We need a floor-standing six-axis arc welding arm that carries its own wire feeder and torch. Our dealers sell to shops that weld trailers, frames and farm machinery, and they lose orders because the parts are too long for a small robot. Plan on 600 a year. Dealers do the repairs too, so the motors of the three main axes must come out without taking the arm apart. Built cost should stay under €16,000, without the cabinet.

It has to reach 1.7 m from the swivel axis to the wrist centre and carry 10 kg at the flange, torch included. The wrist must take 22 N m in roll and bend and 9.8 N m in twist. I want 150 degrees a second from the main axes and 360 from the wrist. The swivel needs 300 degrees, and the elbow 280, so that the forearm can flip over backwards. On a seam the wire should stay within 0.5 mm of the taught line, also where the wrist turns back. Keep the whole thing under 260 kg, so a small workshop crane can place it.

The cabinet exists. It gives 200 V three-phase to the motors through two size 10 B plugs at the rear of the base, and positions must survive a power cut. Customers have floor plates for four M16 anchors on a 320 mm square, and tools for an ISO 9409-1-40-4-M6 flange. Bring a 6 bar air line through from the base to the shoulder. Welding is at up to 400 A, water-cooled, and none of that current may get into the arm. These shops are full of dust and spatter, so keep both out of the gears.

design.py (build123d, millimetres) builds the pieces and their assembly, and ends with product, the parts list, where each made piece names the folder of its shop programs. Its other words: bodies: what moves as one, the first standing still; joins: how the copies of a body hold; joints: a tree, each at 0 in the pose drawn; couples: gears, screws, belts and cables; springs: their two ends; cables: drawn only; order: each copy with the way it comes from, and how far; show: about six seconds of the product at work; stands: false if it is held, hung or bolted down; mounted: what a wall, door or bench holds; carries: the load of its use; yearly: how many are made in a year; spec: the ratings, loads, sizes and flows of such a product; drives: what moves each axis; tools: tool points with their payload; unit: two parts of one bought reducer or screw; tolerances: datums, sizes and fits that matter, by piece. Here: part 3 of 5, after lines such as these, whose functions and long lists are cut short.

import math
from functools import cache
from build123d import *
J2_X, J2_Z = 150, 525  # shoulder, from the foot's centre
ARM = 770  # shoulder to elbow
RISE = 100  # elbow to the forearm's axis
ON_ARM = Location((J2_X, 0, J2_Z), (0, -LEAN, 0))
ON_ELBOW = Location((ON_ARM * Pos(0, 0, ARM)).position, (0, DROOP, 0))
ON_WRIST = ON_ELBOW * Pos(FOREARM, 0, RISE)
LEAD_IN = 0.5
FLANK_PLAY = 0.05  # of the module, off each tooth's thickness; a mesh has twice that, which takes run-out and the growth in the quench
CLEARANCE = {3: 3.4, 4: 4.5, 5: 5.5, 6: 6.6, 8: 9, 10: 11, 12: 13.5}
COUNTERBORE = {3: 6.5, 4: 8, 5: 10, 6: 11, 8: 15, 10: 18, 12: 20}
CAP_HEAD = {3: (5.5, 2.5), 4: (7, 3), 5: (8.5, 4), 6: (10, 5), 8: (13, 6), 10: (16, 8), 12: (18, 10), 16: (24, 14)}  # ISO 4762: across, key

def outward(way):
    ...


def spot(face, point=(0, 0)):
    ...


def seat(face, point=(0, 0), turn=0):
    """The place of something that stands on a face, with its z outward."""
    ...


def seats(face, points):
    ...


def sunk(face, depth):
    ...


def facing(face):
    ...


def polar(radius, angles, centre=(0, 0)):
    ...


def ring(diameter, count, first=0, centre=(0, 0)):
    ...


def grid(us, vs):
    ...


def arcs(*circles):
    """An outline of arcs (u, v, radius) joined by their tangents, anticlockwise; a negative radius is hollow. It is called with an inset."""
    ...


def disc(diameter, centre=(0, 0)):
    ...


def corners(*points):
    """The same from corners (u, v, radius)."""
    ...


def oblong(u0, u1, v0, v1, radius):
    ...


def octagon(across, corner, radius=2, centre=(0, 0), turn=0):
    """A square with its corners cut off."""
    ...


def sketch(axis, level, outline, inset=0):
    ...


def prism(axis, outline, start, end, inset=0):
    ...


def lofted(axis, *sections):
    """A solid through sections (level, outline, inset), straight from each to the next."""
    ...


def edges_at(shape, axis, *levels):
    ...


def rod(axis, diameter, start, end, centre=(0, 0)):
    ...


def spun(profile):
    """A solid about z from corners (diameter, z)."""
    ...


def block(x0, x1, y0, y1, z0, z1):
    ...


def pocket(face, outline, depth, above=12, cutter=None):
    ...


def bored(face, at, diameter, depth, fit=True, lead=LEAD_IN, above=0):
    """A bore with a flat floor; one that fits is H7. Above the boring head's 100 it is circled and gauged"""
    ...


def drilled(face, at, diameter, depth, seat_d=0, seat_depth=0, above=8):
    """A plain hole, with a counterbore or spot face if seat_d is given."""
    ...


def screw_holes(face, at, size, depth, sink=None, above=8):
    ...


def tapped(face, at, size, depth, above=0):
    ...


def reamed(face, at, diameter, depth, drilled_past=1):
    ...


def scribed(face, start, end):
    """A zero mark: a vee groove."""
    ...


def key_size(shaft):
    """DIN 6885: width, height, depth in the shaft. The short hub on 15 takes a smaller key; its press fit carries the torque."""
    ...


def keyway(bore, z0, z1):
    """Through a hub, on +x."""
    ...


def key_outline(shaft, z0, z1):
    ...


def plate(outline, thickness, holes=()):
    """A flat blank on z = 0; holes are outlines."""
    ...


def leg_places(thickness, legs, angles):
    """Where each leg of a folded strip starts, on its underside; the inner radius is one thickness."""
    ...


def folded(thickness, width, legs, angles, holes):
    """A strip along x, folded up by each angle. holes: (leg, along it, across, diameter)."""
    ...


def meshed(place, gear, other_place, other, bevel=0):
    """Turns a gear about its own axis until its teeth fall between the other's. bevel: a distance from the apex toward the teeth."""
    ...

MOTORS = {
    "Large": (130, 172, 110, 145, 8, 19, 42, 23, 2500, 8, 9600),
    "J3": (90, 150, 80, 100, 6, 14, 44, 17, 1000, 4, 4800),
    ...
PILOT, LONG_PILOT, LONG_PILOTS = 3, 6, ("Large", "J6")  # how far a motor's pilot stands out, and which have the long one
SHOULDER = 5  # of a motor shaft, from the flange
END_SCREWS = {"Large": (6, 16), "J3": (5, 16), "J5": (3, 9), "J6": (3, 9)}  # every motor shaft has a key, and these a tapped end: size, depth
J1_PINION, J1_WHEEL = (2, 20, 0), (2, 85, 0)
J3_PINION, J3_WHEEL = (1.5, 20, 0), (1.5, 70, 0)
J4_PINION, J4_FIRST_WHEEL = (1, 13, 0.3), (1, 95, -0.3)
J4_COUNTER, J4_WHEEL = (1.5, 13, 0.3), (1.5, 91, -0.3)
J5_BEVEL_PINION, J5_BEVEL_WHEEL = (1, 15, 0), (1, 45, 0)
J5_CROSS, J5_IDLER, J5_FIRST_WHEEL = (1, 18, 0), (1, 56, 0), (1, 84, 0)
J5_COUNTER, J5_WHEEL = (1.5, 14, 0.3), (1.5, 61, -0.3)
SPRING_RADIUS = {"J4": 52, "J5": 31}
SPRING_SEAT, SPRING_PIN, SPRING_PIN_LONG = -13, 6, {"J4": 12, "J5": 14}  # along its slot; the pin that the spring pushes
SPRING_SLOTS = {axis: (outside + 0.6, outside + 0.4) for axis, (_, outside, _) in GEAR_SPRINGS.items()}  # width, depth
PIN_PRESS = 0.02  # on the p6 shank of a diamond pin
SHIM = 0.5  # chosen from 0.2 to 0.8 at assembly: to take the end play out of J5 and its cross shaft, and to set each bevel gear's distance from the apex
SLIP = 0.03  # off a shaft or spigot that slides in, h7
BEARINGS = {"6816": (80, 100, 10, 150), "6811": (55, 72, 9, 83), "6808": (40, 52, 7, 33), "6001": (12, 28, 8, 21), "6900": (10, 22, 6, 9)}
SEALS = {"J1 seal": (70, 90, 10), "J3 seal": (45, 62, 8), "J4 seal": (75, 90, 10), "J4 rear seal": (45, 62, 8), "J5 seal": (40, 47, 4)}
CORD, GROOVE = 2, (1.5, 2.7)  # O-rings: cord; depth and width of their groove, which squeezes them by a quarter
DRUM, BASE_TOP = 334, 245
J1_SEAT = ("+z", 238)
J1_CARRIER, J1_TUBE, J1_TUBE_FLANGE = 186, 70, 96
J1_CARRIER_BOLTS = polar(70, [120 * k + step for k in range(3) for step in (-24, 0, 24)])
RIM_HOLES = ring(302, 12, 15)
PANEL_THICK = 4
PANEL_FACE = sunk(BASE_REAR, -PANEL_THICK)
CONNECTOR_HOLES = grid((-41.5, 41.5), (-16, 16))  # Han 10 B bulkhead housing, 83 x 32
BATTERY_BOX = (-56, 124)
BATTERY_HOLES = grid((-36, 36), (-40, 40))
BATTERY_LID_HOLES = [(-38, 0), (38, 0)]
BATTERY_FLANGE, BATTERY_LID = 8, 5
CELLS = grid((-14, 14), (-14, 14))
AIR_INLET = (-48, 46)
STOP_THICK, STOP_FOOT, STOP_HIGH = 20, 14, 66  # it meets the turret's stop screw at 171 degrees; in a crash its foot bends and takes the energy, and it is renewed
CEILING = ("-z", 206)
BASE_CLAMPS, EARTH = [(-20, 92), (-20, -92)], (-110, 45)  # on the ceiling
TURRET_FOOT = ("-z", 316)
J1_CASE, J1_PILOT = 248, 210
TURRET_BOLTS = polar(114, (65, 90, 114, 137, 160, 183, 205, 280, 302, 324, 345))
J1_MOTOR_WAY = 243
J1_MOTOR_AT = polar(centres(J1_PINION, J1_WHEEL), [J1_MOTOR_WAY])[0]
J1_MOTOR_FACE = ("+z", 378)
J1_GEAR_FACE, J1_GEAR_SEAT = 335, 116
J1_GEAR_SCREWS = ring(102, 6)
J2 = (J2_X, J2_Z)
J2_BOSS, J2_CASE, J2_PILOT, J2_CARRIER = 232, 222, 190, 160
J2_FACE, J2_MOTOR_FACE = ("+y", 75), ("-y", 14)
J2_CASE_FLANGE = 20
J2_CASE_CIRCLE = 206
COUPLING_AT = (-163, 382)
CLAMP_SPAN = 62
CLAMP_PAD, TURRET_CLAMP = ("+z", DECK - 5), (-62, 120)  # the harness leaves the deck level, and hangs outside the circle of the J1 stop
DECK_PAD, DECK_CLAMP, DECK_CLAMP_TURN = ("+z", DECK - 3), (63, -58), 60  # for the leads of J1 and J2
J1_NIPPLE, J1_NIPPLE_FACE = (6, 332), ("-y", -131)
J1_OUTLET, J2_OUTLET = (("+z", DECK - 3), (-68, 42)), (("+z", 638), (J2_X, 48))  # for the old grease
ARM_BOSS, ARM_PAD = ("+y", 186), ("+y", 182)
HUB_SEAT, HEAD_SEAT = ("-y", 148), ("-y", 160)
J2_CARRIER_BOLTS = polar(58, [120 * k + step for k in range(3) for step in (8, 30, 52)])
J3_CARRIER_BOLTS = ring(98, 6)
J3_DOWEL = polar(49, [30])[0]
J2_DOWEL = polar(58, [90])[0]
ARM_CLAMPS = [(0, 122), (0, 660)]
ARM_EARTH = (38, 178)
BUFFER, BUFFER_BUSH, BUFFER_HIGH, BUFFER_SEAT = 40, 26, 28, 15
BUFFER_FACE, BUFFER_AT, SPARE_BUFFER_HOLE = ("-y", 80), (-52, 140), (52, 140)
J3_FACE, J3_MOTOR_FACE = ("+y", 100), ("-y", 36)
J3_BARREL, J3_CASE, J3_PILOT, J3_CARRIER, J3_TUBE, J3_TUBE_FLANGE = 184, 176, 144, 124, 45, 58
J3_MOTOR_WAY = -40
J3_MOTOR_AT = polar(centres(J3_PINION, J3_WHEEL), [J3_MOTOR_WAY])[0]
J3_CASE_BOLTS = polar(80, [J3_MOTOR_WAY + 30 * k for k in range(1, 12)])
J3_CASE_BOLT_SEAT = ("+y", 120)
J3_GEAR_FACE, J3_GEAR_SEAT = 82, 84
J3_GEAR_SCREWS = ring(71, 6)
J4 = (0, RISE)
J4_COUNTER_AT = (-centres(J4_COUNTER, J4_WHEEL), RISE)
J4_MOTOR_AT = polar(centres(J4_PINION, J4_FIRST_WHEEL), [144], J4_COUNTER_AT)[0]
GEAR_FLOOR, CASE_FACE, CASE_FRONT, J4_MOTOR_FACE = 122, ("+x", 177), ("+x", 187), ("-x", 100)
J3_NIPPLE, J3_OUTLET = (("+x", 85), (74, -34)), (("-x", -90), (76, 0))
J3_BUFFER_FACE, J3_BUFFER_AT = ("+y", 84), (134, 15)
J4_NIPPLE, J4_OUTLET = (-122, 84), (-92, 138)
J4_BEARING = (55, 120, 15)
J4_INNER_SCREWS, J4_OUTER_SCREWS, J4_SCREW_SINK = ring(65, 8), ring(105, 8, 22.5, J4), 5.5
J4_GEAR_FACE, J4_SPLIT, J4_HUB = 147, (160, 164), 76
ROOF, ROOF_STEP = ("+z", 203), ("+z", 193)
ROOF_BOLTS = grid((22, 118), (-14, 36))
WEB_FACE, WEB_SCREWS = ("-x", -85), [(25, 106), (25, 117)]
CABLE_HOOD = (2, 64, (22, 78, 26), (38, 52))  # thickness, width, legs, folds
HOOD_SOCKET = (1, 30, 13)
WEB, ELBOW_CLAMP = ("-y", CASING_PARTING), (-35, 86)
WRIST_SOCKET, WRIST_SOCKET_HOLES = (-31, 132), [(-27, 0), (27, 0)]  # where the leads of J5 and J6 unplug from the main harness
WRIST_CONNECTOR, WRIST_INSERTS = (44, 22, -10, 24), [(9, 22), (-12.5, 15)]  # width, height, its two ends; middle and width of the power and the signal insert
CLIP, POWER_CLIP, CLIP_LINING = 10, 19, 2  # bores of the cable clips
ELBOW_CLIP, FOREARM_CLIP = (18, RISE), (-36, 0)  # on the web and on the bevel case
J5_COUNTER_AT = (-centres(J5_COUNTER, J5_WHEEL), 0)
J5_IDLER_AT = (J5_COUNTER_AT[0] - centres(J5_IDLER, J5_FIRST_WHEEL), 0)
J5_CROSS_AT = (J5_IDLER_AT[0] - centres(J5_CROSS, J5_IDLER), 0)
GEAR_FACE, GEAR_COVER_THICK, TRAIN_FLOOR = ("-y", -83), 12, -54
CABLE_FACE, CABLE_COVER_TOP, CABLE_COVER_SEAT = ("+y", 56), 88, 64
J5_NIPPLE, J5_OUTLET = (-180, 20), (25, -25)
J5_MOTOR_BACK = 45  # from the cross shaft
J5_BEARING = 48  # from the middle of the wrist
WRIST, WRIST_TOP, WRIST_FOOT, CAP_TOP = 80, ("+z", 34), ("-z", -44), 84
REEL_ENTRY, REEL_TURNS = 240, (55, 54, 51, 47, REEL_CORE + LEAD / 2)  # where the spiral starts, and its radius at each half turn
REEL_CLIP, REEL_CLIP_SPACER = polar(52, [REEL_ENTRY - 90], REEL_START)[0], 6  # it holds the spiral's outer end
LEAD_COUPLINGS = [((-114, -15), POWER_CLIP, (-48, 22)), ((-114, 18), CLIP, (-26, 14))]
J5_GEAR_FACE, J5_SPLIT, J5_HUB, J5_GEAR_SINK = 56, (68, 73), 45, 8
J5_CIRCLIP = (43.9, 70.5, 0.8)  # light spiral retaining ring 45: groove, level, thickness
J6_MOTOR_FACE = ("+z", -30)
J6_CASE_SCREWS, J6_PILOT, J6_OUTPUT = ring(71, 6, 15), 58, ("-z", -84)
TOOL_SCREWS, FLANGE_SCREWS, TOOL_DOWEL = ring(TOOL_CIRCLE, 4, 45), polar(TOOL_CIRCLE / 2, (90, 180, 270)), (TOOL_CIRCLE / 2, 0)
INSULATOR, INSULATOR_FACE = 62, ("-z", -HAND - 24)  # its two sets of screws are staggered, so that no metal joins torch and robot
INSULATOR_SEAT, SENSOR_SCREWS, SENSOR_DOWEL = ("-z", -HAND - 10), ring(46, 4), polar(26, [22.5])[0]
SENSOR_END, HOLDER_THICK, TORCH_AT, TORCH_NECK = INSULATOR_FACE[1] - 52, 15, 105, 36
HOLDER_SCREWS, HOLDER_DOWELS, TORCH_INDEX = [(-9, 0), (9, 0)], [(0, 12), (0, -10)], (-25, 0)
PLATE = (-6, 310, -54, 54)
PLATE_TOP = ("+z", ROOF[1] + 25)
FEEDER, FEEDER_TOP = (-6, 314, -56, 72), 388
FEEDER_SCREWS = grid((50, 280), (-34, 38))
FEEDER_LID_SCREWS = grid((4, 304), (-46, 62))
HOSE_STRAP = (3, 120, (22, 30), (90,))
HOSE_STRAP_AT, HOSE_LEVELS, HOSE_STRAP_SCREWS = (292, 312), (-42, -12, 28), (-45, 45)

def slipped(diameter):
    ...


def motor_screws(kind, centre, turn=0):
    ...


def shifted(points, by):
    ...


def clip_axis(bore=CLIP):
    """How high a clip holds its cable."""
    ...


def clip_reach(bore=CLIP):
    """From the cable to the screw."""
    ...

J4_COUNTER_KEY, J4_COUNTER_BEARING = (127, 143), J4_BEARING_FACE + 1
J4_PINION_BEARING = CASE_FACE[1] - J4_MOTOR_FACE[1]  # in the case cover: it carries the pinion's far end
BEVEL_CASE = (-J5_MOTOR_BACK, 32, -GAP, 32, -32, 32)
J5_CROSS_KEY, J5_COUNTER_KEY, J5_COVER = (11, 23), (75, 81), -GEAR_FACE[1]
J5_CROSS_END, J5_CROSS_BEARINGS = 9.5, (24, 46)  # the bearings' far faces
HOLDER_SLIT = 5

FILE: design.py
def make_torch_holder():
    with BuildPart() as holder:
        plate(corners((-20, -18, 16), (60, -18, 30), (TORCH_AT - 16, -28, 20), (TORCH_AT + 18, -28, 16), (TORCH_AT + 26, -14, 4), (TORCH_AT + 42, -14, 3), (TORCH_AT + 42, 14, 3), (TORCH_AT + 26, 14, 4), (TORCH_AT + 18, 28, 16), (TORCH_AT - 16, 28, 20), (60, 18, 30), (-20, 18, 16)), HOLDER_THICK, [disc(TORCH_NECK - 2, (TORCH_AT, 0))])
        top = ("+z", HOLDER_THICK)
        bored(top, [(TORCH_AT, 0)], TORCH_NECK, HOLDER_THICK + 0.5)
        pocket(top, arcs((TORCH_AT + 12, 0, HOLDER_SLIT / 2), (TORCH_AT + 46, 0, HOLDER_SLIT / 2)), HOLDER_THICK + 0.5, 1, 4)
        screw_holes(top, HOLDER_SCREWS, 6, HOLDER_THICK + 1)
        reamed(top, HOLDER_DOWELS, 5, 8)
        reamed(top, shifted([TORCH_INDEX], (TORCH_AT, 0)), 5, 8)
        screw_holes(("-y", -14), [(TORCH_AT + 34, HOLDER_THICK / 2)], 6, 12.5, above=1)
        tapped(("-y", HOLDER_SLIT / 2), [(TORCH_AT + 34, HOLDER_THICK / 2)], 6, 14)
    return holder.part


# ================================================================ feeder mount
def make_feeder_plate():
    with BuildPart() as insulator:
        add(block(*PLATE, ROOF[1], PLATE_TOP[1]))
        drilled(PLATE_TOP, ROOF_BOLTS, CLEARANCE[8], 26, 25, 13)
        tapped(PLATE_TOP, FEEDER_SCREWS, 8, 18)
    return insulator.part


def make_hose_strap():
    with BuildPart() as strap:
        folded(*HOSE_STRAP, [*[(0, 10, y, CLEARANCE[5]) for y in HOSE_STRAP_SCREWS], *[(1, 17, y, 12.5) for y in HOSE_LEVELS]])
    return strap.part


# ================================================================ bought: standard parts
def hexagon(across, z0, z1):
    return Solid.extrude(Face(Wire.make_polygon([(*p, z0) for p in ring(across / math.cos(math.pi / 6), 6)])), (0, 0, z1 - z0))


def sleeve(bore, outside, z0, z1):
    return spun([(bore, z0), (outside, z0), (outside, z1), (bore, z1)])


def holes(at, diameter, z0, z1):
    return [rod("z", diameter, z0, z1, p) for p in at]


@cache
def make_fixing(standard, size, length):
    """Cap screw, button head screw, hexagon bolt, set screw or dowel pin."""
    with BuildPart() as fixing:
        if standard == "ISO2338":
            tip = size / 10
            add(spun([(0, 0), (size - 2 * tip, 0), (size, tip), (size, length - tip), (size - 2 * tip, length), (0, length)]))
        else:
            tip, (head, key) = min(0.12 * size, 0.6), CAP_HEAD[size]
            shank = [(0, -length), (size - 2 * tip, -length), (size, tip - length), (size, 0)]
            if standard == "ISO4762":
                add(spun([*shank, (head, 0), (head, 0.9 * size), (head - 0.18 * size, size), (0, size)]))
                add(hexagon(key, 0.45 * size, size), mode=Mode.SUBTRACT)
            elif standard == "ISO7380":
                add(spun([*shank, (1.9 * size, 0), (1.9 * size, 0.08 * size), (1.7 * size, 0.22 * size), (1.3 * size, 0.42 * size), (0.76 * size, 0.55 * size), (0, 0.55 * size)]))
                add(hexagon(0.6 * size, 0.2 * size, size), mode=Mode.SUBTRACT)
            elif standard == "ISO4017":
                add([spun([*shank, (0, 0)]), hexagon(head, 0, 0.66 * size)])
            else:
                add(spun([*shank, (0, 0)]))
                add(hexagon(size / 2, -0.39 * length, 0), mode=Mode.SUBTRACT)
    return fixing.part


@cache
def make_diamond_pin(size, shank, head):
    """Its round shank is pressed in below z = 0. The head bears on two lands, a fifth of its size wide, and gives 0.075 each way along x"""
    with BuildPart() as pin:
        tip, across, land, waist = size / 10, slipped(size), size / 10, size / 3
        add(spun([(0, 0), (across, 0), (across, head - tip), (across - 2 * tip, head), (0, head)]))
        relief = [(waist, 0), (land, size / 2), (-land, size / 2), (-waist, 0), (-land, -size / 2), (land, -size / 2)]
        extrude(Face(Wire.make_polygon(relief)), head, (0, 0, 1), mode=Mode.INTERSECT)
        add(spun([(0, -shank), (size - 2 * tip, -shank), (size + PIN_PRESS, tip - shank), (size + PIN_PRESS, 0), (0, 0)]))
    return pin.part


@cache
def make_nut(size, across, high):
    with BuildPart() as nut:
        add(hexagon(across, 0, high))
        add(rod("z", size, 0, high), mode=Mode.SUBTRACT)
    return nut.part


@cache
def make_washer(bore, outside, thickness):
    with BuildPart() as washer:
        add(sleeve(bore, outside, 0, thickness))
    return washer.part


def make_j5_circlip():
    with BuildPart() as circlip:
        bore, _, thickness = J5_CIRCLIP
        add(sleeve(bore, 50.4, 0, thickness))
        add(block(0, 30, -1.5, 1.5, 0, thickness), mode=Mode.SUBTRACT)
    return circlip.part


def make_key(shaft, z0, z1):
    with BuildPart() as key:
        _, height, depth = key_size(shaft)
        add(prism("x", key_outline(shaft, z0, z1), shaft / 2 - depth, shaft / 2 - depth + height))
    return key.part


@cache
def make_bearing_ring(name, inner):
    with BuildPart() as race:
        bore, outside, width, _ = BEARINGS[name]
        split_at = bore + 0.32 * (outside - bore)
        add(sleeve(bore, split_at, 0, width) if inner else spun([(split_at + 0.6, 0), (outside - 0.6, 0), (outside, 0.3), (outside, width - 0.3), (outside - 0.6, width), (split_at + 0.6, width)]))
    return race.part


@cache
def make_lip_seal(name):
    with BuildPart() as seal:
        shaft, outside, width = SEALS[name]
        wall = (outside - shaft) / 4
        add(spun([(shaft, 0.4 * width), (shaft + wall, 0), (outside, 0), (outside, width), (outside - wall, width), (outside - wall, 0.3 * width), (shaft + 1.4 * wall, 0.3 * width), (shaft + 1.4 * wall, 0.85 * width), (shaft, 0.85 * width)]))
    return seal.part


# O-rings by their bore: in the groove of a spigot, in the faces of J2 and J6, round the long pilots, under the short ones
O_RINGS = {name: spigot - 2 * GROOVE[0] for name, spigot in {"J1 carrier": J1_CARRIER, "J1 case": J1_PILOT, "J1 tube": J1_TUBE_FLANGE, "J2 carrier": J2_CARRIER, "J2 case": J2_PILOT,
                                                            "J3 carrier": J3_CARRIER, "J3 case": J3_PILOT, "J3 tube": J3_TUBE + 2}.items()}
O_RINGS |= {"J2 centre": 36, "J6 case": 60, **{f"{kind} motor": MOTORS[kind][2] - 2 * CORD * (kind not in LONG_PILOTS) for kind in MOTORS}}


def face_groove(name, face):
    middle = O_RINGS[name] + CORD
    return sleeve(middle - GROOVE[1], middle + GROOVE[1], face - GROOVE[0], face)


def groove(spigot, z):
    return sleeve(spigot - 2 * GROOVE[0], spigot + 1, z - GROOVE[1] / 2, z + GROOVE[1] / 2)


@cache
def make_o_ring(name):
    with BuildPart() as o_ring:
        Torus((O_RINGS[name] + CORD) / 2, CORD / 2)
    return o_ring.part


@cache
def make_grease_nipple():
    with BuildPart() as nipple:
        add([spun([(2, -5.5), (6, -5.5), (6, 3), (4.6, 5), (6.5, 7.5), (5, 10), (2, 10)]), hexagon(7, 0, 3)])
        add(rod("z", 2, -6, 10), mode=Mode.SUBTRACT)
    return nipple.part


def make_buffer():
    with BuildPart() as buffer:
        add(spun([(BUFFER_BUSH, 1), (BUFFER - 2, 1), (BUFFER, 2), (BUFFER, BUFFER_HIGH - 2), (BUFFER - 4, BUFFER_HIGH), (BUFFER_BUSH, BUFFER_HIGH)]))
    return buffer.part


def make_buffer_bush():
    with BuildPart() as bush:
        add(spun([(12.5, 0), (BUFFER_BUSH, 0), (BUFFER_BUSH, BUFFER_HIGH), (19, BUFFER_HIGH), (19, BUFFER_SEAT), (12.5, BUFFER_SEAT)]))
    return bush.part


def make_j4_bearing_ring(inner):
    with BuildPart() as race:
        bore, outside, width = J4_BEARING
        screws = J4_INNER_SCREWS if inner else shifted(J4_OUTER_SCREWS, (0, -RISE))
        add(sleeve(bore, 84.7, 0, width) if inner else spun([(85.3, 0), (slipped(outside), 0), *spigot(outside, width, 1), (85.3, width)]))
        add(holes(screws, CLEARANCE[5], 0, width), mode=Mode.SUBTRACT)
        if not inner:
            add(holes(screws, 9.5, 0, J4_SCREW_SINK), mode=Mode.SUBTRACT)
    return race.part


def wrist_inserts():
    return [block(middle - wide / 2, middle + wide / 2, 0, 10, 2, WRIST_CONNECTOR[1] - 2) for middle, wide in WRIST_INSERTS]


def make_wrist_socket():  # the leads run along y
    with BuildPart() as socket:
        wide, high, rear, _ = WRIST_CONNECTOR
        add([block(-wide / 2, wide / 2, rear, 10, 0, high), prism("z", oblong(-wide / 2 - 10, wide / 2 + 10, -5, 5, 4), 0, 3)])
        add([*wrist_inserts(), *holes(WRIST_SOCKET_HOLES, CLEARANCE[4], 0, 3)], mode=Mode.SUBTRACT)
    return socket.part


def make_wrist_plug():
    with BuildPart() as plug:
        wide, high, _, front = WRIST_CONNECTOR
        add([*wrist_inserts(), block(-wide / 2, wide / 2, 10, front, 1, high), block(-4, 4, 4, front - 2, high, high + 2)])
    return plug.part


def make_lead_coupling(diameter, ends):  # plug and socket, screwed together; it lies in a cable clip
    with BuildPart() as coupling:
        (rear, front), tail, axis = ends, 0.4 * diameter, (0, clip_axis(diameter))
        add([rod("x", 0.7 * diameter, rear, front, axis), rod("x", diameter, rear + tail, front - tail, axis)])
    return coupling.part


def make_cable_bush():
    with BuildPart() as bush:
        add(spun([(15, -20), (17, -20), (18, -19), (18, 0), (19.8, 0), (19.8, 1.5), (17, 1.5), (15, 0)]))
    return bush.part


@cache
def make_clamp_pad():  # as squeezed by its clamp, from 50 high
    with BuildPart() as pad:
        add(prism("y", oblong(-20, 20, 0, 36, 2), -12, 12))
        add(rod("y", 26, -12, 12, (0, 18)), mode=Mode.SUBTRACT)
    return pad.part


@cache
def make_cable_clip(bore):  # the cable runs along x
    with BuildPart() as clip:
        axis, reach = (0, clip_axis(bore)), clip_reach(bore)
        add([rod("x", bore + 2 * CLIP_LINING, -6, 6, axis), block(-6, 6, -1, reach + 6, 0, 1.5)])
        add([rod("x", bore, -6, 6, axis), rod("z", CLEARANCE[5], 0, 1.5, (0, reach))], mode=Mode.SUBTRACT)
    return clip.part


def make_earth_terminal():
    with BuildPart() as terminal:
        add([rod("z", 12, 0, 2), block(-16, 0, -3, 3, 0, 2), rod("x", 6, -24, -12, (0, 3.5))])
        add(rod("z", 6.4, 0, 2), mode=Mode.SUBTRACT)
    return terminal.part


def make_end_cap():
    with BuildPart() as cap:
        add(spun([(0, 0), (52, 0), (52, -7), (47, -7), (47, -2), (0, -2)]))
    return cap.part


# ================================================================ bought: motors, z along the shaft from the flange
STATOR_END, BRAKE_END = 0.6, 0.8  # of a motor's length
PLUG_LEVELS = {1: 0.7, -1: 0.9}  # power on the brake, signal on the encoder


def flange_thickness(kind):
    return 2 * MOTORS[kind][4] - 2


def socket_place(kind, side):
    flange, length, *_, plug, _, _, _ = MOTORS[kind]
    return seat(("+x", 0.425 * flange + 0.7 * plug), (0.65 * plug * side, -PLUG_LEVELS[side] * length))


@cache
def make_stator(kind):
    with BuildPart() as stator:
        flange, length, pilot, circle, screw, shaft, *_ = MOTORS[kind]
        head, thick = CAP_HEAD[screw][0], flange_thickness(kind)
        add(block(-flange / 2, flange / 2, -flange / 2, flange / 2, -thick, 0) & rod("z", circle + head + 2, -thick, 0))
        add(sleeve(pilot / 2, slipped(pilot), 0, LONG_PILOT) if kind in LONG_PILOTS else rod("z", slipped(pilot), 0, PILOT))
        add(prism("z", octagon(flange, flange - (circle - head - 2) / math.sqrt(2)), -STATOR_END * length, -thick))
        add([rod("z", 0.45 * flange + 1, 6 - STATOR_END * length, -thick - 2), rod("z", shaft + 5.1, -length, PILOT)], mode=Mode.SUBTRACT)
        add(holes(motor_screws(kind, (0, 0)), CLEARANCE[screw], -thick, 0), mode=Mode.SUBTRACT)
    return stator.part


@cache
def make_rotor(kind):
    with BuildPart() as rotor:
        flange, length, _, _, _, shaft, out, *_ = MOTORS[kind]
        add([rod("z", 0.45 * flange, 6.2 - STATOR_END * length, -flange_thickness(kind) - 2.2), rod("z", shaft + 5, -BRAKE_END * length - 4, SHOULDER), rod("z", shaft, SHOULDER, out)])
        add(make_key(shaft, SHOULDER + min(3, shaft / 6), out - 2))
        if kind in END_SCREWS:
            size, depth = END_SCREWS[kind]
            add(rod("z", size, out - depth, out), mode=Mode.SUBTRACT)
    return rotor.part


def motor_end(kind, side, diameter, start, end):
    plug = MOTORS[kind][7]
    return [rod("z", diameter, start, end), socket_place(kind, side) * rod("z", plug, -0.7 * plug - 0.25 * MOTORS[kind][0], 0)]


@cache
def make_brake(kind):
    with BuildPart() as brake:
        flange, length, _, _, _, shaft, *_ = MOTORS[kind]
        add(motor_end(kind, 1, 0.85 * flange, -BRAKE_END * length, -STATOR_END * length))
        add(rod("z", shaft + 5.1, -length, 0), mode=Mode.SUBTRACT)
    return brake.part


@cache
def make_encoder(kind):
    with BuildPart() as encoder:
        flange, length, _, _, _, shaft, *_ = MOTORS[kind]
        add(motor_end(kind, -1, 0.72 * flange, -length, -BRAKE_END * length))
        fillet(edges_at(encoder, "z", -length), flange / 40)
        add(rod("z", shaft + 6, -BRAKE_END * length - 5, 0), mode=Mode.SUBTRACT)
    return encoder.part


@cache
def make_motor_plug(size):
    """Right-angle and keyed; the lead leaves along x."""
    with BuildPart() as plug:
        add(spun([(size, -0.4 * size), (1.25 * size, -0.4 * size), (1.25 * size, 0.1 * size), (size, 0.1 * size), (size, size), (0.8 * size, 1.1 * size), (0, 1.1 * size), (0, 0), (size, 0)]))
        add(rod("x", 0.8 * size, 0, 1.3 * size, (0, 0.55 * size)))
    return plug.part


# ================================================================ bought: reducers with their main bearings, and the bevel pair
# Sizes and ratings are those of their class, and the bolt patterns are made to order
def spigot(diameter, z, way):
    """Corners of the chamfered end of a spigot at z, which points along way."""
    return [(slipped(diameter) - 2 * LEAD_IN, z), (slipped(diameter), z - way * LEAD_IN)][::-way]


J1_CASE_FOOT, J1_CARRIER_TOP, J1_BOLT_SEAT = 246, 318, 298
J1_RINGS = {J1_CARRIER: J1_SEAT[1] + 2.5, J1_PILOT: TURRET_FOOT[1] + 3}


def make_j1_carrier():
    with BuildPart() as carrier:
        foot = J1_SEAT[1]
        add(spun([(J1_TUBE + 2, foot), *spigot(J1_CARRIER, foot, -1), (slipped(J1_CARRIER), J1_CARRIER_TOP), (86.1, J1_CARRIER_TOP), (86.1, foot + 11.8), (J1_TUBE + 2, foot + 11.8)]))
        add([*holes(J1_CARRIER_BOLTS, CLEARANCE[12], foot, J1_BOLT_SEAT), *holes(J1_CARRIER_BOLTS, COUNTERBORE[12], J1_BOLT_SEAT, J1_CARRIER_TOP), groove(J1_CARRIER, J1_RINGS[J1_CARRIER])], mode=Mode.SUBTRACT)
        add(sleeve(J1_CARRIER - 1, J1_CARRIER + 10, 262, 300))
    return carrier.part


def make_j1_case():
    with BuildPart() as case:
        top, bore = TURRET_FOOT[1], J1_CARRIER + 0.1
        add(spun([(bore, J1_CASE_FOOT), (J1_CASE - 3, J1_CASE_FOOT), (J1_CASE, J1_CASE_FOOT + 1.5), (J1_CASE, top), (slipped(J1_PILOT), top), *spigot(J1_PILOT, top + 6, 1), (bore, top + 6)]))
        add([*holes(TURRET_BOLTS, 10, top - 24, top), groove(J1_PILOT, J1_RINGS[J1_PILOT]), sleeve(J1_CARRIER, J1_CARRIER + 10.1, 261.9, 300.1)], mode=Mode.SUBTRACT)
    return case.part


def make_j1_input():
    with BuildPart() as hollow:
        add([sleeve(73, 86, J1_SEAT[1] + 12, J1_GEAR_FACE), sleeve(73, J1_GEAR_SEAT - SLIP, J1_GEAR_FACE - 10, J1_GEAR_FACE)])
        add(holes(J1_GEAR_SCREWS, 6, J1_GEAR_FACE - 10, J1_GEAR_FACE), mode=Mode.SUBTRACT)
    return hollow.part


# The J2 and J3 reducers are drawn along y, as they lie between their links.
ALONG_Y = Rot(-90, 0, 0)
J2_RINGS = {J2_PILOT: 69, J2_CARRIER: HUB_SEAT[1] - 4.5}
J3_RINGS = {J3_PILOT: 97, J3_CARRIER: HEAD_SEAT[1] - 2.5}
J2_CASE_BOLTS, J2_BOLT_SEAT = ring(J2_CASE_CIRCLE, 12, 15), ("+y", J2_FACE[1] + J2_CASE_FLANGE)
J2_INPUT_END = 96


def cross_holes(at, diameter, y0, y1):
    return [rod("y", diameter, y0, y1, p) for p in at]


def make_j2_case():
    with BuildPart() as case:
        face, bore = J2_FACE[1], J2_CARRIER + 0.1
        add(ALONG_Y * spun([(bore, 62), *spigot(J2_PILOT, 62, -1), (slipped(J2_PILOT), face), (J2_CASE, face), (J2_CASE, J2_BOLT_SEAT[1]), (J2_PILOT, J2_BOLT_SEAT[1]), (J2_PILOT, 135), (bore, 135)]))
        add([*cross_holes(J2_CASE_BOLTS, CLEARANCE[8], face, J2_BOLT_SEAT[1]), ALONG_Y * groove(J2_PILOT, J2_RINGS[J2_PILOT]), rod("y", J2_CARRIER + 10.1, 79.9, 120.1)], mode=Mode.SUBTRACT)
    return case.part


def make_j2_carrier():
    with BuildPart() as carrier:
        face = HUB_SEAT[1]
        add([ALONG_Y * spun([(28.1, 66), (slipped(J2_CARRIER), 66), *spigot(J2_CARRIER, face, 1), (28.1, face)]), ALONG_Y * sleeve(J2_CARRIER - 1, J2_CARRIER + 10, 80, 120)])
        add([*cross_holes(J2_CARRIER_BOLTS, 12, face - 26, face), rod("y", 10, face - 12, face, J2_DOWEL), ALONG_Y * groove(J2_CARRIER, J2_RINGS[J2_CARRIER])], mode=Mode.SUBTRACT)
        add(ALONG_Y * face_groove("J2 centre", face), mode=Mode.SUBTRACT)
    return carrier.part


def make_j2_input():
    with BuildPart() as gear:
        add(spun([(19, SHOULDER), (36, SHOULDER), (36, 46), (28, 50), (28, J2_INPUT_END), (CLEARANCE[6], J2_INPUT_END), (CLEARANCE[6], 44), (19, 44)]))
        keyway(19, SHOULDER, 44)
    return gear.part


def make_j3_case():
    with BuildPart() as case:
        face, bore = J3_FACE[1], J3_CARRIER + 0.1
        add(ALONG_Y * spun([(bore, 94), *spigot(J3_PILOT, 94, -1), (slipped(J3_PILOT), face), (J3_CASE, face), (J3_CASE, 150.5), (J3_CASE - 3, 152), (bore, 152)]))
        add([*cross_holes(J3_CASE_BOLTS, CLEARANCE[6], face, 152), *cross_holes(J3_CASE_BOLTS, COUNTERBORE[6], J3_CASE_BOLT_SEAT[1], 152)], mode=Mode.SUBTRACT)
        add([ALONG_Y * groove(J3_PILOT, J3_RINGS[J3_PILOT]), rod("y", J3_CARRIER + 10.1, 107.9, 140.1)], mode=Mode.SUBTRACT)
    return case.part


def make_j3_carrier():
    with BuildPart() as carrier:
        face = HEAD_SEAT[1]
        add([ALONG_Y * spun([(60.1, 96), (slipped(J3_CARRIER), 96), *spigot(J3_CARRIER, face, 1), (J3_TUBE + 4, face), (J3_TUBE + 2, face - 1), (J3_TUBE + 2, 150.2), (60.1, 150.2)]), ALONG_Y * sleeve(J3_CARRIER - 1, J3_CARRIER + 10, 108, 140)])
        add([*cross_holes(J3_CARRIER_BOLTS, 10, face - 22, face), rod("y", 8, face - 10, face, J3_DOWEL), ALONG_Y * groove(J3_CARRIER, J3_RINGS[J3_CARRIER])], mode=Mode.SUBTRACT)
    return carrier.part


def make_j3_input():
    with BuildPart() as hollow:
        add([ALONG_Y * sleeve(47, 60, J3_GEAR_FACE, 150), ALONG_Y * sleeve(47, J3_GEAR_SEAT - SLIP, J3_GEAR_FACE, J3_GEAR_FACE + 10)])
        add(cross_holes(J3_GEAR_SCREWS, 5, J3_GEAR_FACE, J3_GEAR_FACE + 10), mode=Mode.SUBTRACT)
    return hollow.part


J6_BOLT_SEAT = ("-z", -61)


def make_j6_case():
    with BuildPart() as case:
        top = WRIST_FOOT[1]
        add(spun([(56.1, -80), (62, -80), (79, -66), (79, top), (J6_PILOT - SLIP, top), *spigot(J6_PILOT, top + 2.8, 1), (45, top + 2.8), (45, -59.9), (60.1, -59.9), (60.1, -72.1), (56.1, -72.1)]))
        add([*holes(J6_CASE_SCREWS, CLEARANCE[4], -80, top), *holes(J6_CASE_SCREWS, 7.5, -80, J6_BOLT_SEAT[1])], mode=Mode.SUBTRACT)
        add(face_groove("J6 case", top), mode=Mode.SUBTRACT)
        scribed(("-z", -80), (29.5, 0), (33, 0))
    return case.part


def make_j6_output():
    with BuildPart() as output:
        face = J6_OUTPUT[1]
        add(spun([(0, face - 3), *spigot(20, face - 3, -1), (20 - SLIP, face), (56, face), (56, -72), (60, -72), (60, -60), (0, -60)]))
        add([*holes(FLANGE_SCREWS, 4, face, face + 11), rod("z", 6, face, face + 6, TOOL_DOWEL)], mode=Mode.SUBTRACT)
    return output.part


WAVE_SEAT = 26.7  # the end screw draws the wave generator against the shaft's shoulder


def make_wave_generator():
    with BuildPart() as generator:
        shaft, out = MOTORS["J6"][5:7]
        add(spun([(shaft, SHOULDER), (14, SHOULDER), (14, 8), (20, 8), (20, 22), (44.9, 22), (44.9, 29.8), (6, 29.8), (6, WAVE_SEAT), (CLEARANCE[3], WAVE_SEAT), (CLEARANCE[3], out + 0.2), (shaft, out + 0.2)]))
        keyway(shaft, SHOULDER, out - 1)
    return generator.part


BEVEL_FACE, BEVEL_RECESS, BEVEL_SCREW_SEAT, BEVEL_PLAY = 7, 8.5, 17, 0.04
BEVEL_HUB_END = J5_CROSS_BEARINGS[0] - SHIM


def bevel_blank(gear, other):
    """A straight bevel gear's rim, with its apex at the origin and a tooth on +x: the corners (diameter, z) of its face from toe to heel, and its gaps."""
    module, count, _ = gear
    cone, length = math.atan2(count, other[1]), module * math.hypot(count, other[1]) / 2
    heel = lambda up, across=0: Vector(length * math.sin(cone) + up * math.cos(cone), across, length * math.cos(cone) - up * math.sin(cone))
    pitch, pressure = module * count / 2 / math.cos(cone), math.radians(20)
    involute = lambda a: math.tan(a) - a
    half = lambda r: (math.pi / 2 + BEVEL_PLAY) * module / 2 / pitch - involute(pressure) + involute(math.acos(min(pitch * math.cos(pressure) / r, 1)))
    flank = [(r * math.cos(half(r)) - pitch, r * math.sin(half(r))) for r in (pitch + module * up for up in (-1.25, -0.45, 0, 0.5, 1.15))]
    section = [heel(up, across) for up, across in flank] + [heel(up, -across) for up, across in flank[::-1]]
    near, far = ([p * scale for p in section] for scale in (0.6, 1.1))
    gap = Solid(Shell([Face(Wire.make_polygon(side)) for side in (near, far, *[(near[k - 1], near[k], far[k], far[k - 1]) for k in range(len(section))])]))
    toe = 1 - BEVEL_FACE / length
    rim = [(2 * p.X, p.Z) for p in (heel(-3 * module) * toe, heel(module) * toe, heel(module), heel(-2 * module))]
    return rim, [Rot(0, 0, 360 * (k + 0.5) / count) * gap for k in range(count)]


def make_bevel_pinion():
    with BuildPart() as pinion:
        rim, gaps = bevel_blank(J5_BEVEL_PINION, J5_BEVEL_WHEEL)
        back, shaft, out = J5_MOTOR_BACK - SHOULDER - SHIM, *MOTORS["J5"][5:7]
        add(spun([(0, rim[0][1]), *rim, (rim[-1][0], 24.5), (17, 24.5), (17, back), (shaft, back), (shaft, J5_MOTOR_BACK - out - 1), (0, J5_MOTOR_BACK - out - 1)]))
        add([*gaps, rod("z", 6, 0, BEVEL_SCREW_SEAT), rod("z", CLEARANCE[3], 0, back)], mode=Mode.SUBTRACT)
        keyway(shaft, J5_MOTOR_BACK - out, back)
    return pinion.part


def make_bevel_wheel():
    with BuildPart() as wheel:
        rim, gaps = bevel_blank(J5_BEVEL_WHEEL, J5_BEVEL_PINION)
        add(spun([(12, BEVEL_RECESS), (rim[0][0] - 4, BEVEL_RECESS), *rim, (rim[-1][0] - 2, 13), (22, 13), (22, 22), (16.5, 23), (16.5, BEVEL_HUB_END), (12, BEVEL_HUB_END)]))
        add(gaps, mode=Mode.SUBTRACT)
        keyway(12, BEVEL_RECESS, BEVEL_HUB_END)
    return wheel.part


def make_bevel_pinion_shim():  # its notch passes the motor's key
    with BuildPart() as shim:
        shaft = MOTORS["J5"][5]
        add(sleeve(shaft + 0.1, 15, 0, SHIM))
        keyway(shaft, 0, SHIM)
    return shim.part


# ================================================================ bought: on the base panel, z outward
CONNECTOR_FLANGE = 5


@cache
def make_connector():
    """Han 10 B bulkhead housing with two levers."""
    with BuildPart() as housing:
        add([prism("z", oblong(-46.5, 46.5, -21.5, 21.5, 4), 0, CONNECTOR_FLANGE), prism("z", oblong(-36.5, 36.5, -21.5, 21.5, 4), CONNECTOR_FLANGE, 29)])
        for end in (-1, 1):
            cheek = arcs(*[(end * 22, 15, 7), (end * 38, 24, 6), (end * 51, 34, 4)][::end], (end * 30, 30, 3))
            add([prism("y", cheek, side * 21.5, side * 24.5) for side in (-1, 1)])
            add([rod("y", 7, -24, 24, (end * 51, 34)), rod("y", 6, -26.5, 26.5, (end * 22, 15))])
        add([prism("z", oblong(-32.5, 32.5, -17, 17, 2), 0, 29), *holes(CONNECTOR_HOLES, CLEARANCE[4], 0, CONNECTOR_FLANGE)], mode=Mode.SUBTRACT)
    return housing.part


@cache
def make_connector_insert():
    with BuildPart() as insert:
        add([prism("z", oblong(-32.5, 32.5, -17, 17, 2), -6, 24), prism("z", oblong(-26, 26, -13.5, 13.5, 2), 24, 38)])
        add(holes(grid(range(-21, 22, 6), (-9, -3, 3, 9)), 3, 30, 38), mode=Mode.SUBTRACT)
    return insert.part


BATTERY_OUTLINE = corners((-44, -40, 2), (-36, -48, 2), (36, -48, 2), (44, -40, 2), (44, 40, 2), (36, 48, 2), (-36, 48, 2), (-44, 40, 2))
CELL = (26, 50)  # IEC R14


def make_battery_box():
    with BuildPart() as box:
        floor = BATTERY_FLANGE - CELL[1]
        add([prism("z", BATTERY_OUTLINE, 0, BATTERY_FLANGE), prism("z", oblong(-31, 31, -31, 31, 5), floor - 3, 0)])
        add([*holes(CELLS, CELL[0] + 0.6, floor, BATTERY_FLANGE), *holes(BATTERY_LID_HOLES, 4, 0, BATTERY_FLANGE)], mode=Mode.SUBTRACT)
        add([*holes(BATTERY_HOLES, CLEARANCE[4], 0, 3), *holes(BATTERY_HOLES, 7.5, 3, BATTERY_FLANGE)], mode=Mode.SUBTRACT)
    return box.part


def make_battery_lid():
    with BuildPart() as lid:
        add(lofted("z", (0, BATTERY_OUTLINE, 0), (BATTERY_LID - 1, BATTERY_OUTLINE, 0), (BATTERY_LID, BATTERY_OUTLINE, 0.8)))
        add([block(-30, 30, v - 1, v + 1, BATTERY_LID, BATTERY_LID + 0.8) for v in range(-32, 33, 8)])
        add(holes(BATTERY_LID_HOLES, CLEARANCE[4], 0, BATTERY_LID), mode=Mode.SUBTRACT)
    return lid.part


@cache
def make_cell():
    with BuildPart() as cell:
        add([rod("z", CELL[0], 0, CELL[1] - 1.5), rod("z", 7, 0, CELL[1])])
    return cell.part


@cache
def make_coupling():
    """Bulkhead quick coupling with a hose tail."""
    with BuildPart() as coupling:
        add([spun([(0, -36), (6, -36), (7, -30), (6.4, -30), (6.4, -16), (12, -16), (12, 0), (16, 0), (16, 12), (17.5, 12), (17.5, 22), (14, 24), (0, 24)]), hexagon(19, 0, 6)])
        add(rod("z", 5, -36, 24), mode=Mode.SUBTRACT)
    return coupling.part


# ================================================================ bought: welding gear
FEEDER_WALL, FEEDER_LID = 3, 10
FEEDER_RIM = ("+z", FEEDER_TOP - FEEDER_LID)
FEEDER_REAR, FEEDER_FRONT, FEEDER_SIDE = ("-x", FEEDER[0]), ("+x", FEEDER[1]), ("-y", FEEDER[2])
# Sockets on the feeder: face, place, thread; diameter and length of the plug
FEEDER_SOCKETS = {"Control plug": (FEEDER_REAR, (-22, 358), 28, 36, 80), "Current plug": (FEEDER_REAR, (20, 283), 20, 30, 100), "Torch plug": (FEEDER_FRONT, (0, 306), 33, 50, 150)}
WIRE_INLET, LEAD_GLAND, GAS_INLET = (35, 320), (-34, 290), (-35, 362)
STRAP_START = HOSE_STRAP_AT[0] - HOSE_STRAP[2][0]
STRAP_HOLES = [(STRAP_START + 10, HOSE_STRAP_AT[1] + z) for z in HOSE_STRAP_SCREWS]


def make_feeder():
    with BuildPart() as case:
        x0, x1, y0, y1 = FEEDER
        foot, rim = PLATE_TOP[1], FEEDER_RIM[1]
        add(prism("z", oblong(*FEEDER, 4), foot, rim))
        add([prism("z", oblong(x, x + 12, y0 - 3, y1 + 3, 3), foot, rim) for x in (x0, x1 - 12)])  # end frames
        add(prism("x", corners((y0, 262, 1), (y0, 362, 1), (y0 - 12, 346, 4), (y0 - 12, 276, 4)), x0 + 3, x0 + 7))  # guard beside the hoses
        add([place * (rod("z", 7, -1, 3) - hexagon(3, 1, 3)) for place in seats(("-y", y0 - 3), grid((x0 + 6, x1 - 6), (foot + 12, rim - 8)))])  # screws of the end frames
        add(seat(*FEEDER_SOCKETS["Control plug"][:2]) * prism("z", oblong(-19, 19, -19, 19, 3), -1, 2).fuse(*holes(grid((-15.5, 15.5), (-15.5, 15.5)), 4.5, 2, 4)))  # flange of the control socket
        add([block(x0 + 12, STRAP_START - 4, y0 - 1, y0, z, z + 3) for z in (foot + 14, rim - 18)])
        room = prism("z", oblong(*FEEDER, 4), foot + 4, rim, FEEDER_WALL)
        add(room.cut(*holes(FEEDER_LID_SCREWS, 18, foot, rim), *cross_holes(STRAP_HOLES, 12, y0, y0 + 10)), mode=Mode.SUBTRACT)
        add([*holes(FEEDER_SCREWS, CLEARANCE[8], foot, foot + 4), *holes(FEEDER_LID_SCREWS, 5, rim - 12, rim), *cross_holes(STRAP_HOLES, 5, y0, y0 + 10)], mode=Mode.SUBTRACT)
        for face, at, thread, outside, _ in FEEDER_SOCKETS.values():
            add(seat(face, at) * spun([(0, 0), (outside + 2, 0), (outside + 2, 3), (thread, 3), (thread, 16), (0, 16)]))
        add([place * hexagon(14, 0, 20) for place in (*seats(FEEDER_REAR, (WIRE_INLET, LEAD_GLAND)), seat(FEEDER_FRONT, GAS_INLET))])
        add([block(100, 230, -14, 2, foot, 350), rod("y", 76, 2, 66, (165, 285)), block(100, 124, 2, 40, foot, foot + 44)])  # roll plate, geared motor and gas valve
        add(cross_holes(grid((142, 188), (290, 322)), 31, -28, -14))
    return case.part

def make_feeder_lid():
    with BuildPart() as lid:
        outline = oblong(*FEEDER, 8)
        add(lofted("z", (0, outline, -1), (FEEDER_LID - 5, outline, -1), (FEEDER_LID, outline, 3)))
        add([prism("z", oblong(FEEDER[0] + 20, FEEDER[1] - 20, *FEEDER[2:], 8), 0, FEEDER_LID - 3, 5), *holes(FEEDER_LID_SCREWS, CLEARANCE[5], 0, FEEDER_LID)], mode=Mode.SUBTRACT)
    return lid.part


def make_line_plug(thread, outside, length):
    """A straight plug with a coupling nut; it seats on its socket at z = 0."""
    with BuildPart() as plug:
        add(spun([(thread, -10), (outside, -10), (outside, 10), (0.86 * outside, 12), (0.86 * outside, 0.55 * length - 16), (0.95 * outside, 0.56 * length - 16), (0.95 * outside, 0.7 * length - 16), (0.68 * outside, 0.75 * length - 16), (0.64 * outside, length - 16), (0, length - 16), (0, 0), (thread, 0)]))
    return plug.part


def make_control_plug():
    with BuildPart() as plug:
        thread, outside, length = FEEDER_SOCKETS["Control plug"][2:]
        saddle = length - 24
        add(make_line_plug(thread, outside, length))
        add([sleeve(outside - 2, outside + 1, z, z + 1.2) for z in (-5, 0, 5)], mode=Mode.SUBTRACT)  # grip rings
        add(holes(ring(outside - 1, 16), 2.4, 26, 44), mode=Mode.SUBTRACT)  # flutes
        add(prism("z", oblong(-8, 8, -21, 21, 3), saddle - 6, saddle + 6))  # saddle clamp
        add([rod("x", 7, -11, 11, (y, saddle)) for y in (-16, 16)])  # its screws
    return plug.part


def make_hood_socket():
    with BuildPart() as socket:
        add(spun([(0, -10), (20, -10), (20, 0), (28, 0), (28, 3), (20, 3), (20, 16), (0, 16)]))
    return socket.part


SENSOR_SEAT = sunk(INSULATOR_FACE, -10)


def make_collision_sensor():
    with BuildPart() as sensor:
        top = INSULATOR_FACE[1]
        add(spun([(0, SENSOR_END), (36, SENSOR_END), (40, SENSOR_END + 8), (INSULATOR, top - 22), (INSULATOR, top), (25, top), (25, top - 5), (0, top - 5)]))
        add([*holes(SENSOR_SCREWS, CLEARANCE[6], SENSOR_END, top), *holes(SENSOR_SCREWS, COUNTERBORE[6], SENSOR_END, SENSOR_SEAT[1]), rod("z", 4, top - 5, top, SENSOR_DOWEL)], mode=Mode.SUBTRACT)
        add([*holes(HOLDER_SCREWS, 6, SENSOR_END, SENSOR_END + 13), *holes(HOLDER_DOWELS, 5, SENSOR_END, SENSOR_END + 7)], mode=Mode.SUBTRACT)
    return sensor.part


# The torch is drawn from the top of its holder.
TORCH_TOP, TORCH_FOOT, NECK_STRAIGHT, NECK_RADIUS, NECK_ANGLE, NOZZLE = 66, -28, 26, 60, 22, 60
NECK_END = Pos(-NECK_RADIUS, 0, TORCH_FOOT - NECK_STRAIGHT) * Rot(0, NECK_ANGLE, 0) * Pos(NECK_RADIUS, 0, 0)
NECK_THREAD, NECK_COLLAR = 30, 3


def make_torch_body():  # a pin of the holder enters its lug, and the neck's key its socket
    with BuildPart() as body:
        add(spun([(20, TORCH_FOOT), (NECK_THREAD, TORCH_FOOT), (NECK_THREAD, TORCH_FOOT + 10), (TORCH_NECK - SLIP, TORCH_FOOT + 12), (TORCH_NECK - SLIP, 0), (44, 0), (44, 26), (38, 32), (34, TORCH_TOP), (0, TORCH_TOP), (0, TORCH_FOOT + 12), (20, TORCH_FOOT + 12)]))
        add(prism("z", arcs((*TORCH_INDEX, 6), (0, 0, 12)), 0, 10))
        add([rod("z", 5, 0, 7, TORCH_INDEX), block(0, 12.2, -2, 2, TORCH_FOOT, TORCH_FOOT + 9)], mode=Mode.SUBTRACT)
    return body.part


def make_torch_neck():
    with BuildPart() as neck:
        bend = TORCH_FOOT - NECK_STRAIGHT
        add([rod("z", 20 - SLIP, TORCH_FOOT, TORCH_FOOT + 10), block(0, 12, -2, 2, TORCH_FOOT, TORCH_FOOT + 8), rod("z", 27, TORCH_FOOT - NECK_COLLAR, TORCH_FOOT)])
        add([rod("z", 18, bend, TORCH_FOOT), NECK_END * rod("z", 18, -16, 0)])
        revolve(sketch("z", bend, disc(18)), Axis((-NECK_RADIUS, 0, bend), (0, 1, 0)), NECK_ANGLE)
        add(NECK_END * spun([(0, -16), (10, -16), (8, 2 - NOZZLE), (0, 2 - NOZZLE)]))  # contact tip
    return neck.part


def make_neck_nut():
    with BuildPart() as nut:
        lip = TORCH_FOOT - NECK_COLLAR
        add(spun([(19, lip - 4), (32, lip - 4), (35, lip - 2), (35, TORCH_FOOT + 8), (NECK_THREAD, TORCH_FOOT + 8), (NECK_THREAD, lip), (19, lip)]))
    return nut.part


def make_gas_nozzle():
    with BuildPart() as nozzle:
        add(spun([(18, 0), (23, 0), (23, 18 - NOZZLE), (18, -NOZZLE), (15, -NOZZLE), (18, 18 - NOZZLE)]))
    return nozzle.part


# ================================================================ places
def aimed(face, point, angle):
    """A seat whose x points at an angle in the face."""
    return Plane(spot(face, point), spot(face, polar(1, [angle], point)[0]) - spot(face, point), outward(face[0])).location


def toward(face, point, other=(0, 0)):
    """A seat whose x points at another point of the face."""
    return aimed(face, point, math.degrees(math.atan2(other[1] - point[1], other[0] - point[0])))


def on(frame, face, points):
    return [frame * place for place in seats(face, points)]


def up(z):
    return Pos(0, 0, z)


AT_J2 = Pos(J2_X, 0, J2_Z)
AT_J3 = ON_ARM * up(ARM)
AT_J4 = ON_ELBOW * seat(("+x", 0), J4)
AT_CROSS = ON_WRIST * Pos(J5_CROSS_AT[0], 0, 0)
MOTOR_AT = {
    "J1": aimed(facing(J1_MOTOR_FACE), J1_MOTOR_AT, J1_MOTOR_WAY - 180),
    "J2": aimed(facing(J2_MOTOR_FACE), J2, -90),
    "J3": ON_ELBOW * aimed(facing(J3_MOTOR_FACE), J3_MOTOR_AT, J3_MOTOR_WAY + 180),
    "J4": ON_ELBOW * aimed(facing(J4_MOTOR_FACE), J4_MOTOR_AT, -90),
    "J5": AT_CROSS * aimed(("+x", -J5_MOTOR_BACK), (0, 0), 0),
    "J6": ON_WRIST * aimed(facing(J6_MOTOR_FACE), (0, 0), 90),
}
KIND = {axis: axis if axis in MOTORS else "Large" for axis in MOTOR_AT}
EXITS = {"J1": 0, "J2": 0, "J3": 90, "J4": 0, "J5": 90, "J6": 90}  # how each motor's plugs are turned on their sockets
PLUG_AT = {axis: [MOTOR_AT[axis] * socket_place(KIND[axis], side) * Rot(0, 0, EXITS[axis]) for side in PLUG_LEVELS] for axis in MOTOR_AT}

# Each gear is turned until it meshes with the one that it drives.
AT_J1_GEAR = up(J1_GEAR_FACE)
AT_J1_ROTOR = meshed(MOTOR_AT["J1"], J1_PINION, AT_J1_GEAR, J1_WHEEL)
AT_J3_GEAR = ON_ELBOW * seat(("-y", J3_GEAR_FACE))
AT_J3_ROTOR = meshed(MOTOR_AT["J3"], J3_PINION, AT_J3_GEAR, J3_WHEEL)
AT_J4_COUNTER = meshed(ON_ELBOW * seat(("+x", 0), J4_COUNTER_AT), J4_COUNTER, AT_J4, J4_WHEEL)
AT_J4_ROTOR = meshed(MOTOR_AT["J4"], J4_PINION, AT_J4_COUNTER, J4_FIRST_WHEEL)
AT_J5_GEAR, AT_TRUNNION = ON_WRIST * seat(("-y", 0)), ON_WRIST * seat(("+y", 0))
AT_J5_COUNTER = meshed(ON_WRIST * seat(("-y", 0), J5_COUNTER_AT), J5_COUNTER, AT_J5_GEAR, J5_WHEEL)
AT_J5_IDLER = meshed(ON_WRIST * seat(("-y", 0), J5_IDLER_AT), J5_IDLER, AT_J5_COUNTER, J5_FIRST_WHEEL)
AT_J5_CROSS = meshed(AT_CROSS * seat(("-y", 0)), J5_CROSS, AT_J5_IDLER, J5_IDLER)
AT_BEVEL_PINION = meshed(AT_CROSS * seat(("-x", 0)), J5_BEVEL_PINION, AT_J5_CROSS, J5_BEVEL_WHEEL, 20)
AT_J5_ROTOR = AT_BEVEL_PINION * up(J5_MOTOR_BACK) * Rot(180, 0, 0)
# Split wheels: the body of the main half, its place, its teeth, and the levels of the thin half
SPLITS = {"J4": ("forearm", AT_J4, J4_WHEEL, J4_SPLIT), "J5": ("wrist", AT_J5_GEAR, J5_WHEEL, J5_SPLIT)}
SPLIT_PLAY = {axis: math.degrees(2 * FLANK_PLAY / (gear[1] / 2)) for axis, (_, _, gear, _) in SPLITS.items()}  # from flank to flank
AT_SPLIT = {axis: place * Rot(0, 0, -SPLIT_PLAY[axis] / 2) for axis, (_, place, *_) in SPLITS.items()}
SPRINGS_AT = {axis: [place * Rot(0, 0, 90 * k) * Pos(SPRING_SEAT, SPRING_RADIUS[axis], levels[0] - SPRING_SLOTS[axis][1] / 2) * Rot(0, 90, 0) for k in range(4)] for axis, (_, place, _, levels) in SPLITS.items()}

AT_STOP = Pos(RIM_HOLES[5][0] - STOP_THICK / 2, 0, BASE_TOP) * Plane.YZ.location
AT_BATTERY = aimed(PANEL_FACE, BATTERY_BOX, 0)
AT_COUPLING = seat(("-y", -10), COUPLING_AT)
AT_HOOD = ON_ELBOW * Plane((WEB_FACE[1] - CABLE_HOOD[0], 1, RISE + 1), (0, 0, 1), (1, 0, 0)).location
AT_HOOD_SOCKET = AT_HOOD * leg_places(CABLE_HOOD[0], *CABLE_HOOD[2:])[1] * seat(("-z", 0), HOOD_SOCKET[1:])
AT_GEAR_COVER = ON_WRIST * seat(GEAR_FACE)
AT_HOLDER = ON_WRIST * up(SENSOR_END - HOLDER_THICK)
AT_TORCH = ON_WRIST * Pos(TORCH_AT, 0, SENSOR_END)
AT_STRAP = ON_ELBOW * seat(FEEDER_SIDE, (STRAP_START, HOSE_STRAP_AT[1]))
CLAMPS_AT = [seat(CLAMP_PAD, TURRET_CLAMP), *on(ON_ARM, ARM_PAD, ARM_CLAMPS), *[seat(CEILING, p, 90) for p in BASE_CLAMPS], seat(DECK_PAD, DECK_CLAMP, DECK_CLAMP_TURN), ON_ELBOW * seat(WEB, ELBOW_CLAMP)]
AT_POWER_COUPLING, AT_SIGNAL_COUPLING = on(ON_WRIST, CABLE_FACE, [at for at, *_ in LEAD_COUPLINGS])
AT_POWER_CLIP, AT_REEL_CLIP = AT_POWER_COUPLING * Rot(0, 0, 180), ON_WRIST * seat(sunk(CABLE_FACE, -REEL_CLIP_SPACER), REEL_CLIP, 270 - REEL_ENTRY)
CLIPS_AT = [ON_ELBOW * seat(WEB, ELBOW_CLIP), AT_CROSS * seat(("+y", BEVEL_CASE[3]), FOREARM_CLIP, 180), AT_SIGNAL_COUPLING * Rot(0, 0, 180), AT_REEL_CLIP]
CLIP_SCREWS = [place * Pos(0, clip_reach(), 1.5) for place in CLIPS_AT]
AT_WRIST_SOCKET = ON_ELBOW * seat(WEB, WRIST_SOCKET)
BUFFERS_AT = [ON_ARM * seat(BUFFER_FACE, BUFFER_AT), ON_ELBOW * seat(J3_BUFFER_FACE, J3_BUFFER_AT)]
EARTHS_AT = [seat(CEILING, EARTH), ON_ARM * seat(ARM_PAD, ARM_EARTH, -90)]
CLAMP_START = Pos(-CLAMP_SPAN / 2 - 7, 0, 0)
# Bulkhead couplings, each with the thickness of its wall: air in the base panel, air on the rear bracket, gas and water on the feeder
COUPLINGS = [(seat(PANEL_FACE, AIR_INLET), PANEL_THICK), (AT_COUPLING, 5), *[(place, HOSE_STRAP[0]) for place in on(AT_STRAP * leg_places(HOSE_STRAP[0], *HOSE_STRAP[2:])[1], ("-z", 0), grid([17], HOSE_LEVELS))]]
NIPPLES = [seat(J1_NIPPLE_FACE, J1_NIPPLE), ON_ARM * seat(ARM_BOSS), ON_ELBOW * seat(CASE_FRONT, J4_NIPPLE), AT_GEAR_COVER * seat(("+z", GEAR_COVER_THICK), J5_NIPPLE), ON_ELBOW * seat(*J3_NIPPLE)]
OUTLETS = [seat(*J1_OUTLET), seat(*J2_OUTLET), ON_ELBOW * seat(*J3_OUTLET), ON_ELBOW * seat(CASE_FRONT, J4_OUTLET), AT_GEAR_COVER * seat(("+z", GEAR_COVER_THICK), J5_OUTLET)]
LINE_PLUGS = {name: ON_ELBOW * seat(face, at) * up(16) for name, (face, at, *_) in FEEDER_SOCKETS.items()}

# Bearings: size, the bodies of the outer and the inner ring, what these sit in and on, place
BEARING_SEATS = {
    "J1 gear bearing": ("6816", "turret", "J1 gear", "Turret-1", "J1 gear-1", AT_J1_GEAR * up(18)),
    "J3 gear bearing": ("6811", "elbow", "J3 gear", "Elbow casing-1", "J3 gear-1", AT_J3_GEAR * up(16)),
    "J4 pinion bearing": ("6900", "elbow", "J4 rotor", "Case cover-1", "J4 pinion-1", AT_J4_ROTOR * up(J4_PINION_BEARING)),
    "J4 counter rear bearing": ("6001", "elbow", "J4 counter", "Elbow casing-1", "J4 countershaft-1", AT_J4_COUNTER * up(GEAR_FLOOR - 8)),
    "J4 counter front bearing": ("6001", "elbow", "J4 counter", "Case cover-1", "J4 countershaft-1", AT_J4_COUNTER * up(J4_COUNTER_BEARING)),
    "Cross shaft inner bearing": ("6001", "forearm", "J5 cross", "Bevel case-1", "J5 cross shaft-1", AT_J5_CROSS * up(J5_CROSS_BEARINGS[0])),
    "Cross shaft outer bearing": ("6001", "forearm", "J5 cross", "Bevel case-1", "J5 cross shaft-1", AT_J5_CROSS * up(38)),
    "Idler inner bearing": ("6900", "forearm", "J5 idler", "Forearm-1", "J5 idler-1", AT_J5_IDLER * up(49)),
    "Idler outer bearing": ("6900", "forearm", "J5 idler", "Gear cover-1", "J5 idler-1", AT_J5_IDLER * up(J5_COVER)),
    "J5 counter inner bearing": ("6001", "forearm", "J5 counter", "Forearm-1", "J5 countershaft-1", AT_J5_COUNTER * up(47)),
    "J5 counter outer bearing": ("6001", "forearm", "J5 counter", "Gear cover-1", "J5 countershaft-1", AT_J5_COUNTER * up(J5_COVER)),
    "Wrist gear bearing": ("6808", "forearm", "wrist", "Forearm-1", "J5 gear-1", AT_J5_GEAR * up(J5_BEARING)),
    "Wrist trunnion bearing": ("6808", "forearm", "wrist", "Forearm-1", "Trunnion-1", AT_TRUNNION * up(J5_BEARING)),
}


def bearing_places(size):
    return [place for kind, *_, place in BEARING_SEATS.values() if kind == size]


def rings(name):
    """The copies of a bearing's outer and inner ring."""
    size = BEARING_SEATS[name][0]
    number = [other for other, entry in BEARING_SEATS.items() if entry[0] == size].index(name) + 1
    return [f"Bearing {size} outer-{number}", f"Bearing {size} inner-{number}"]


def motor_screws_of(axis):
    return on(MOTOR_AT[axis], ("-z", -flange_thickness(KIND[axis])), motor_screws(KIND[axis], (0, 0)))


CAP, BUTTON, HEX, SET, PIN = "ISO4762", "ISO7380", "ISO4017", "ISO4026", "ISO2338"
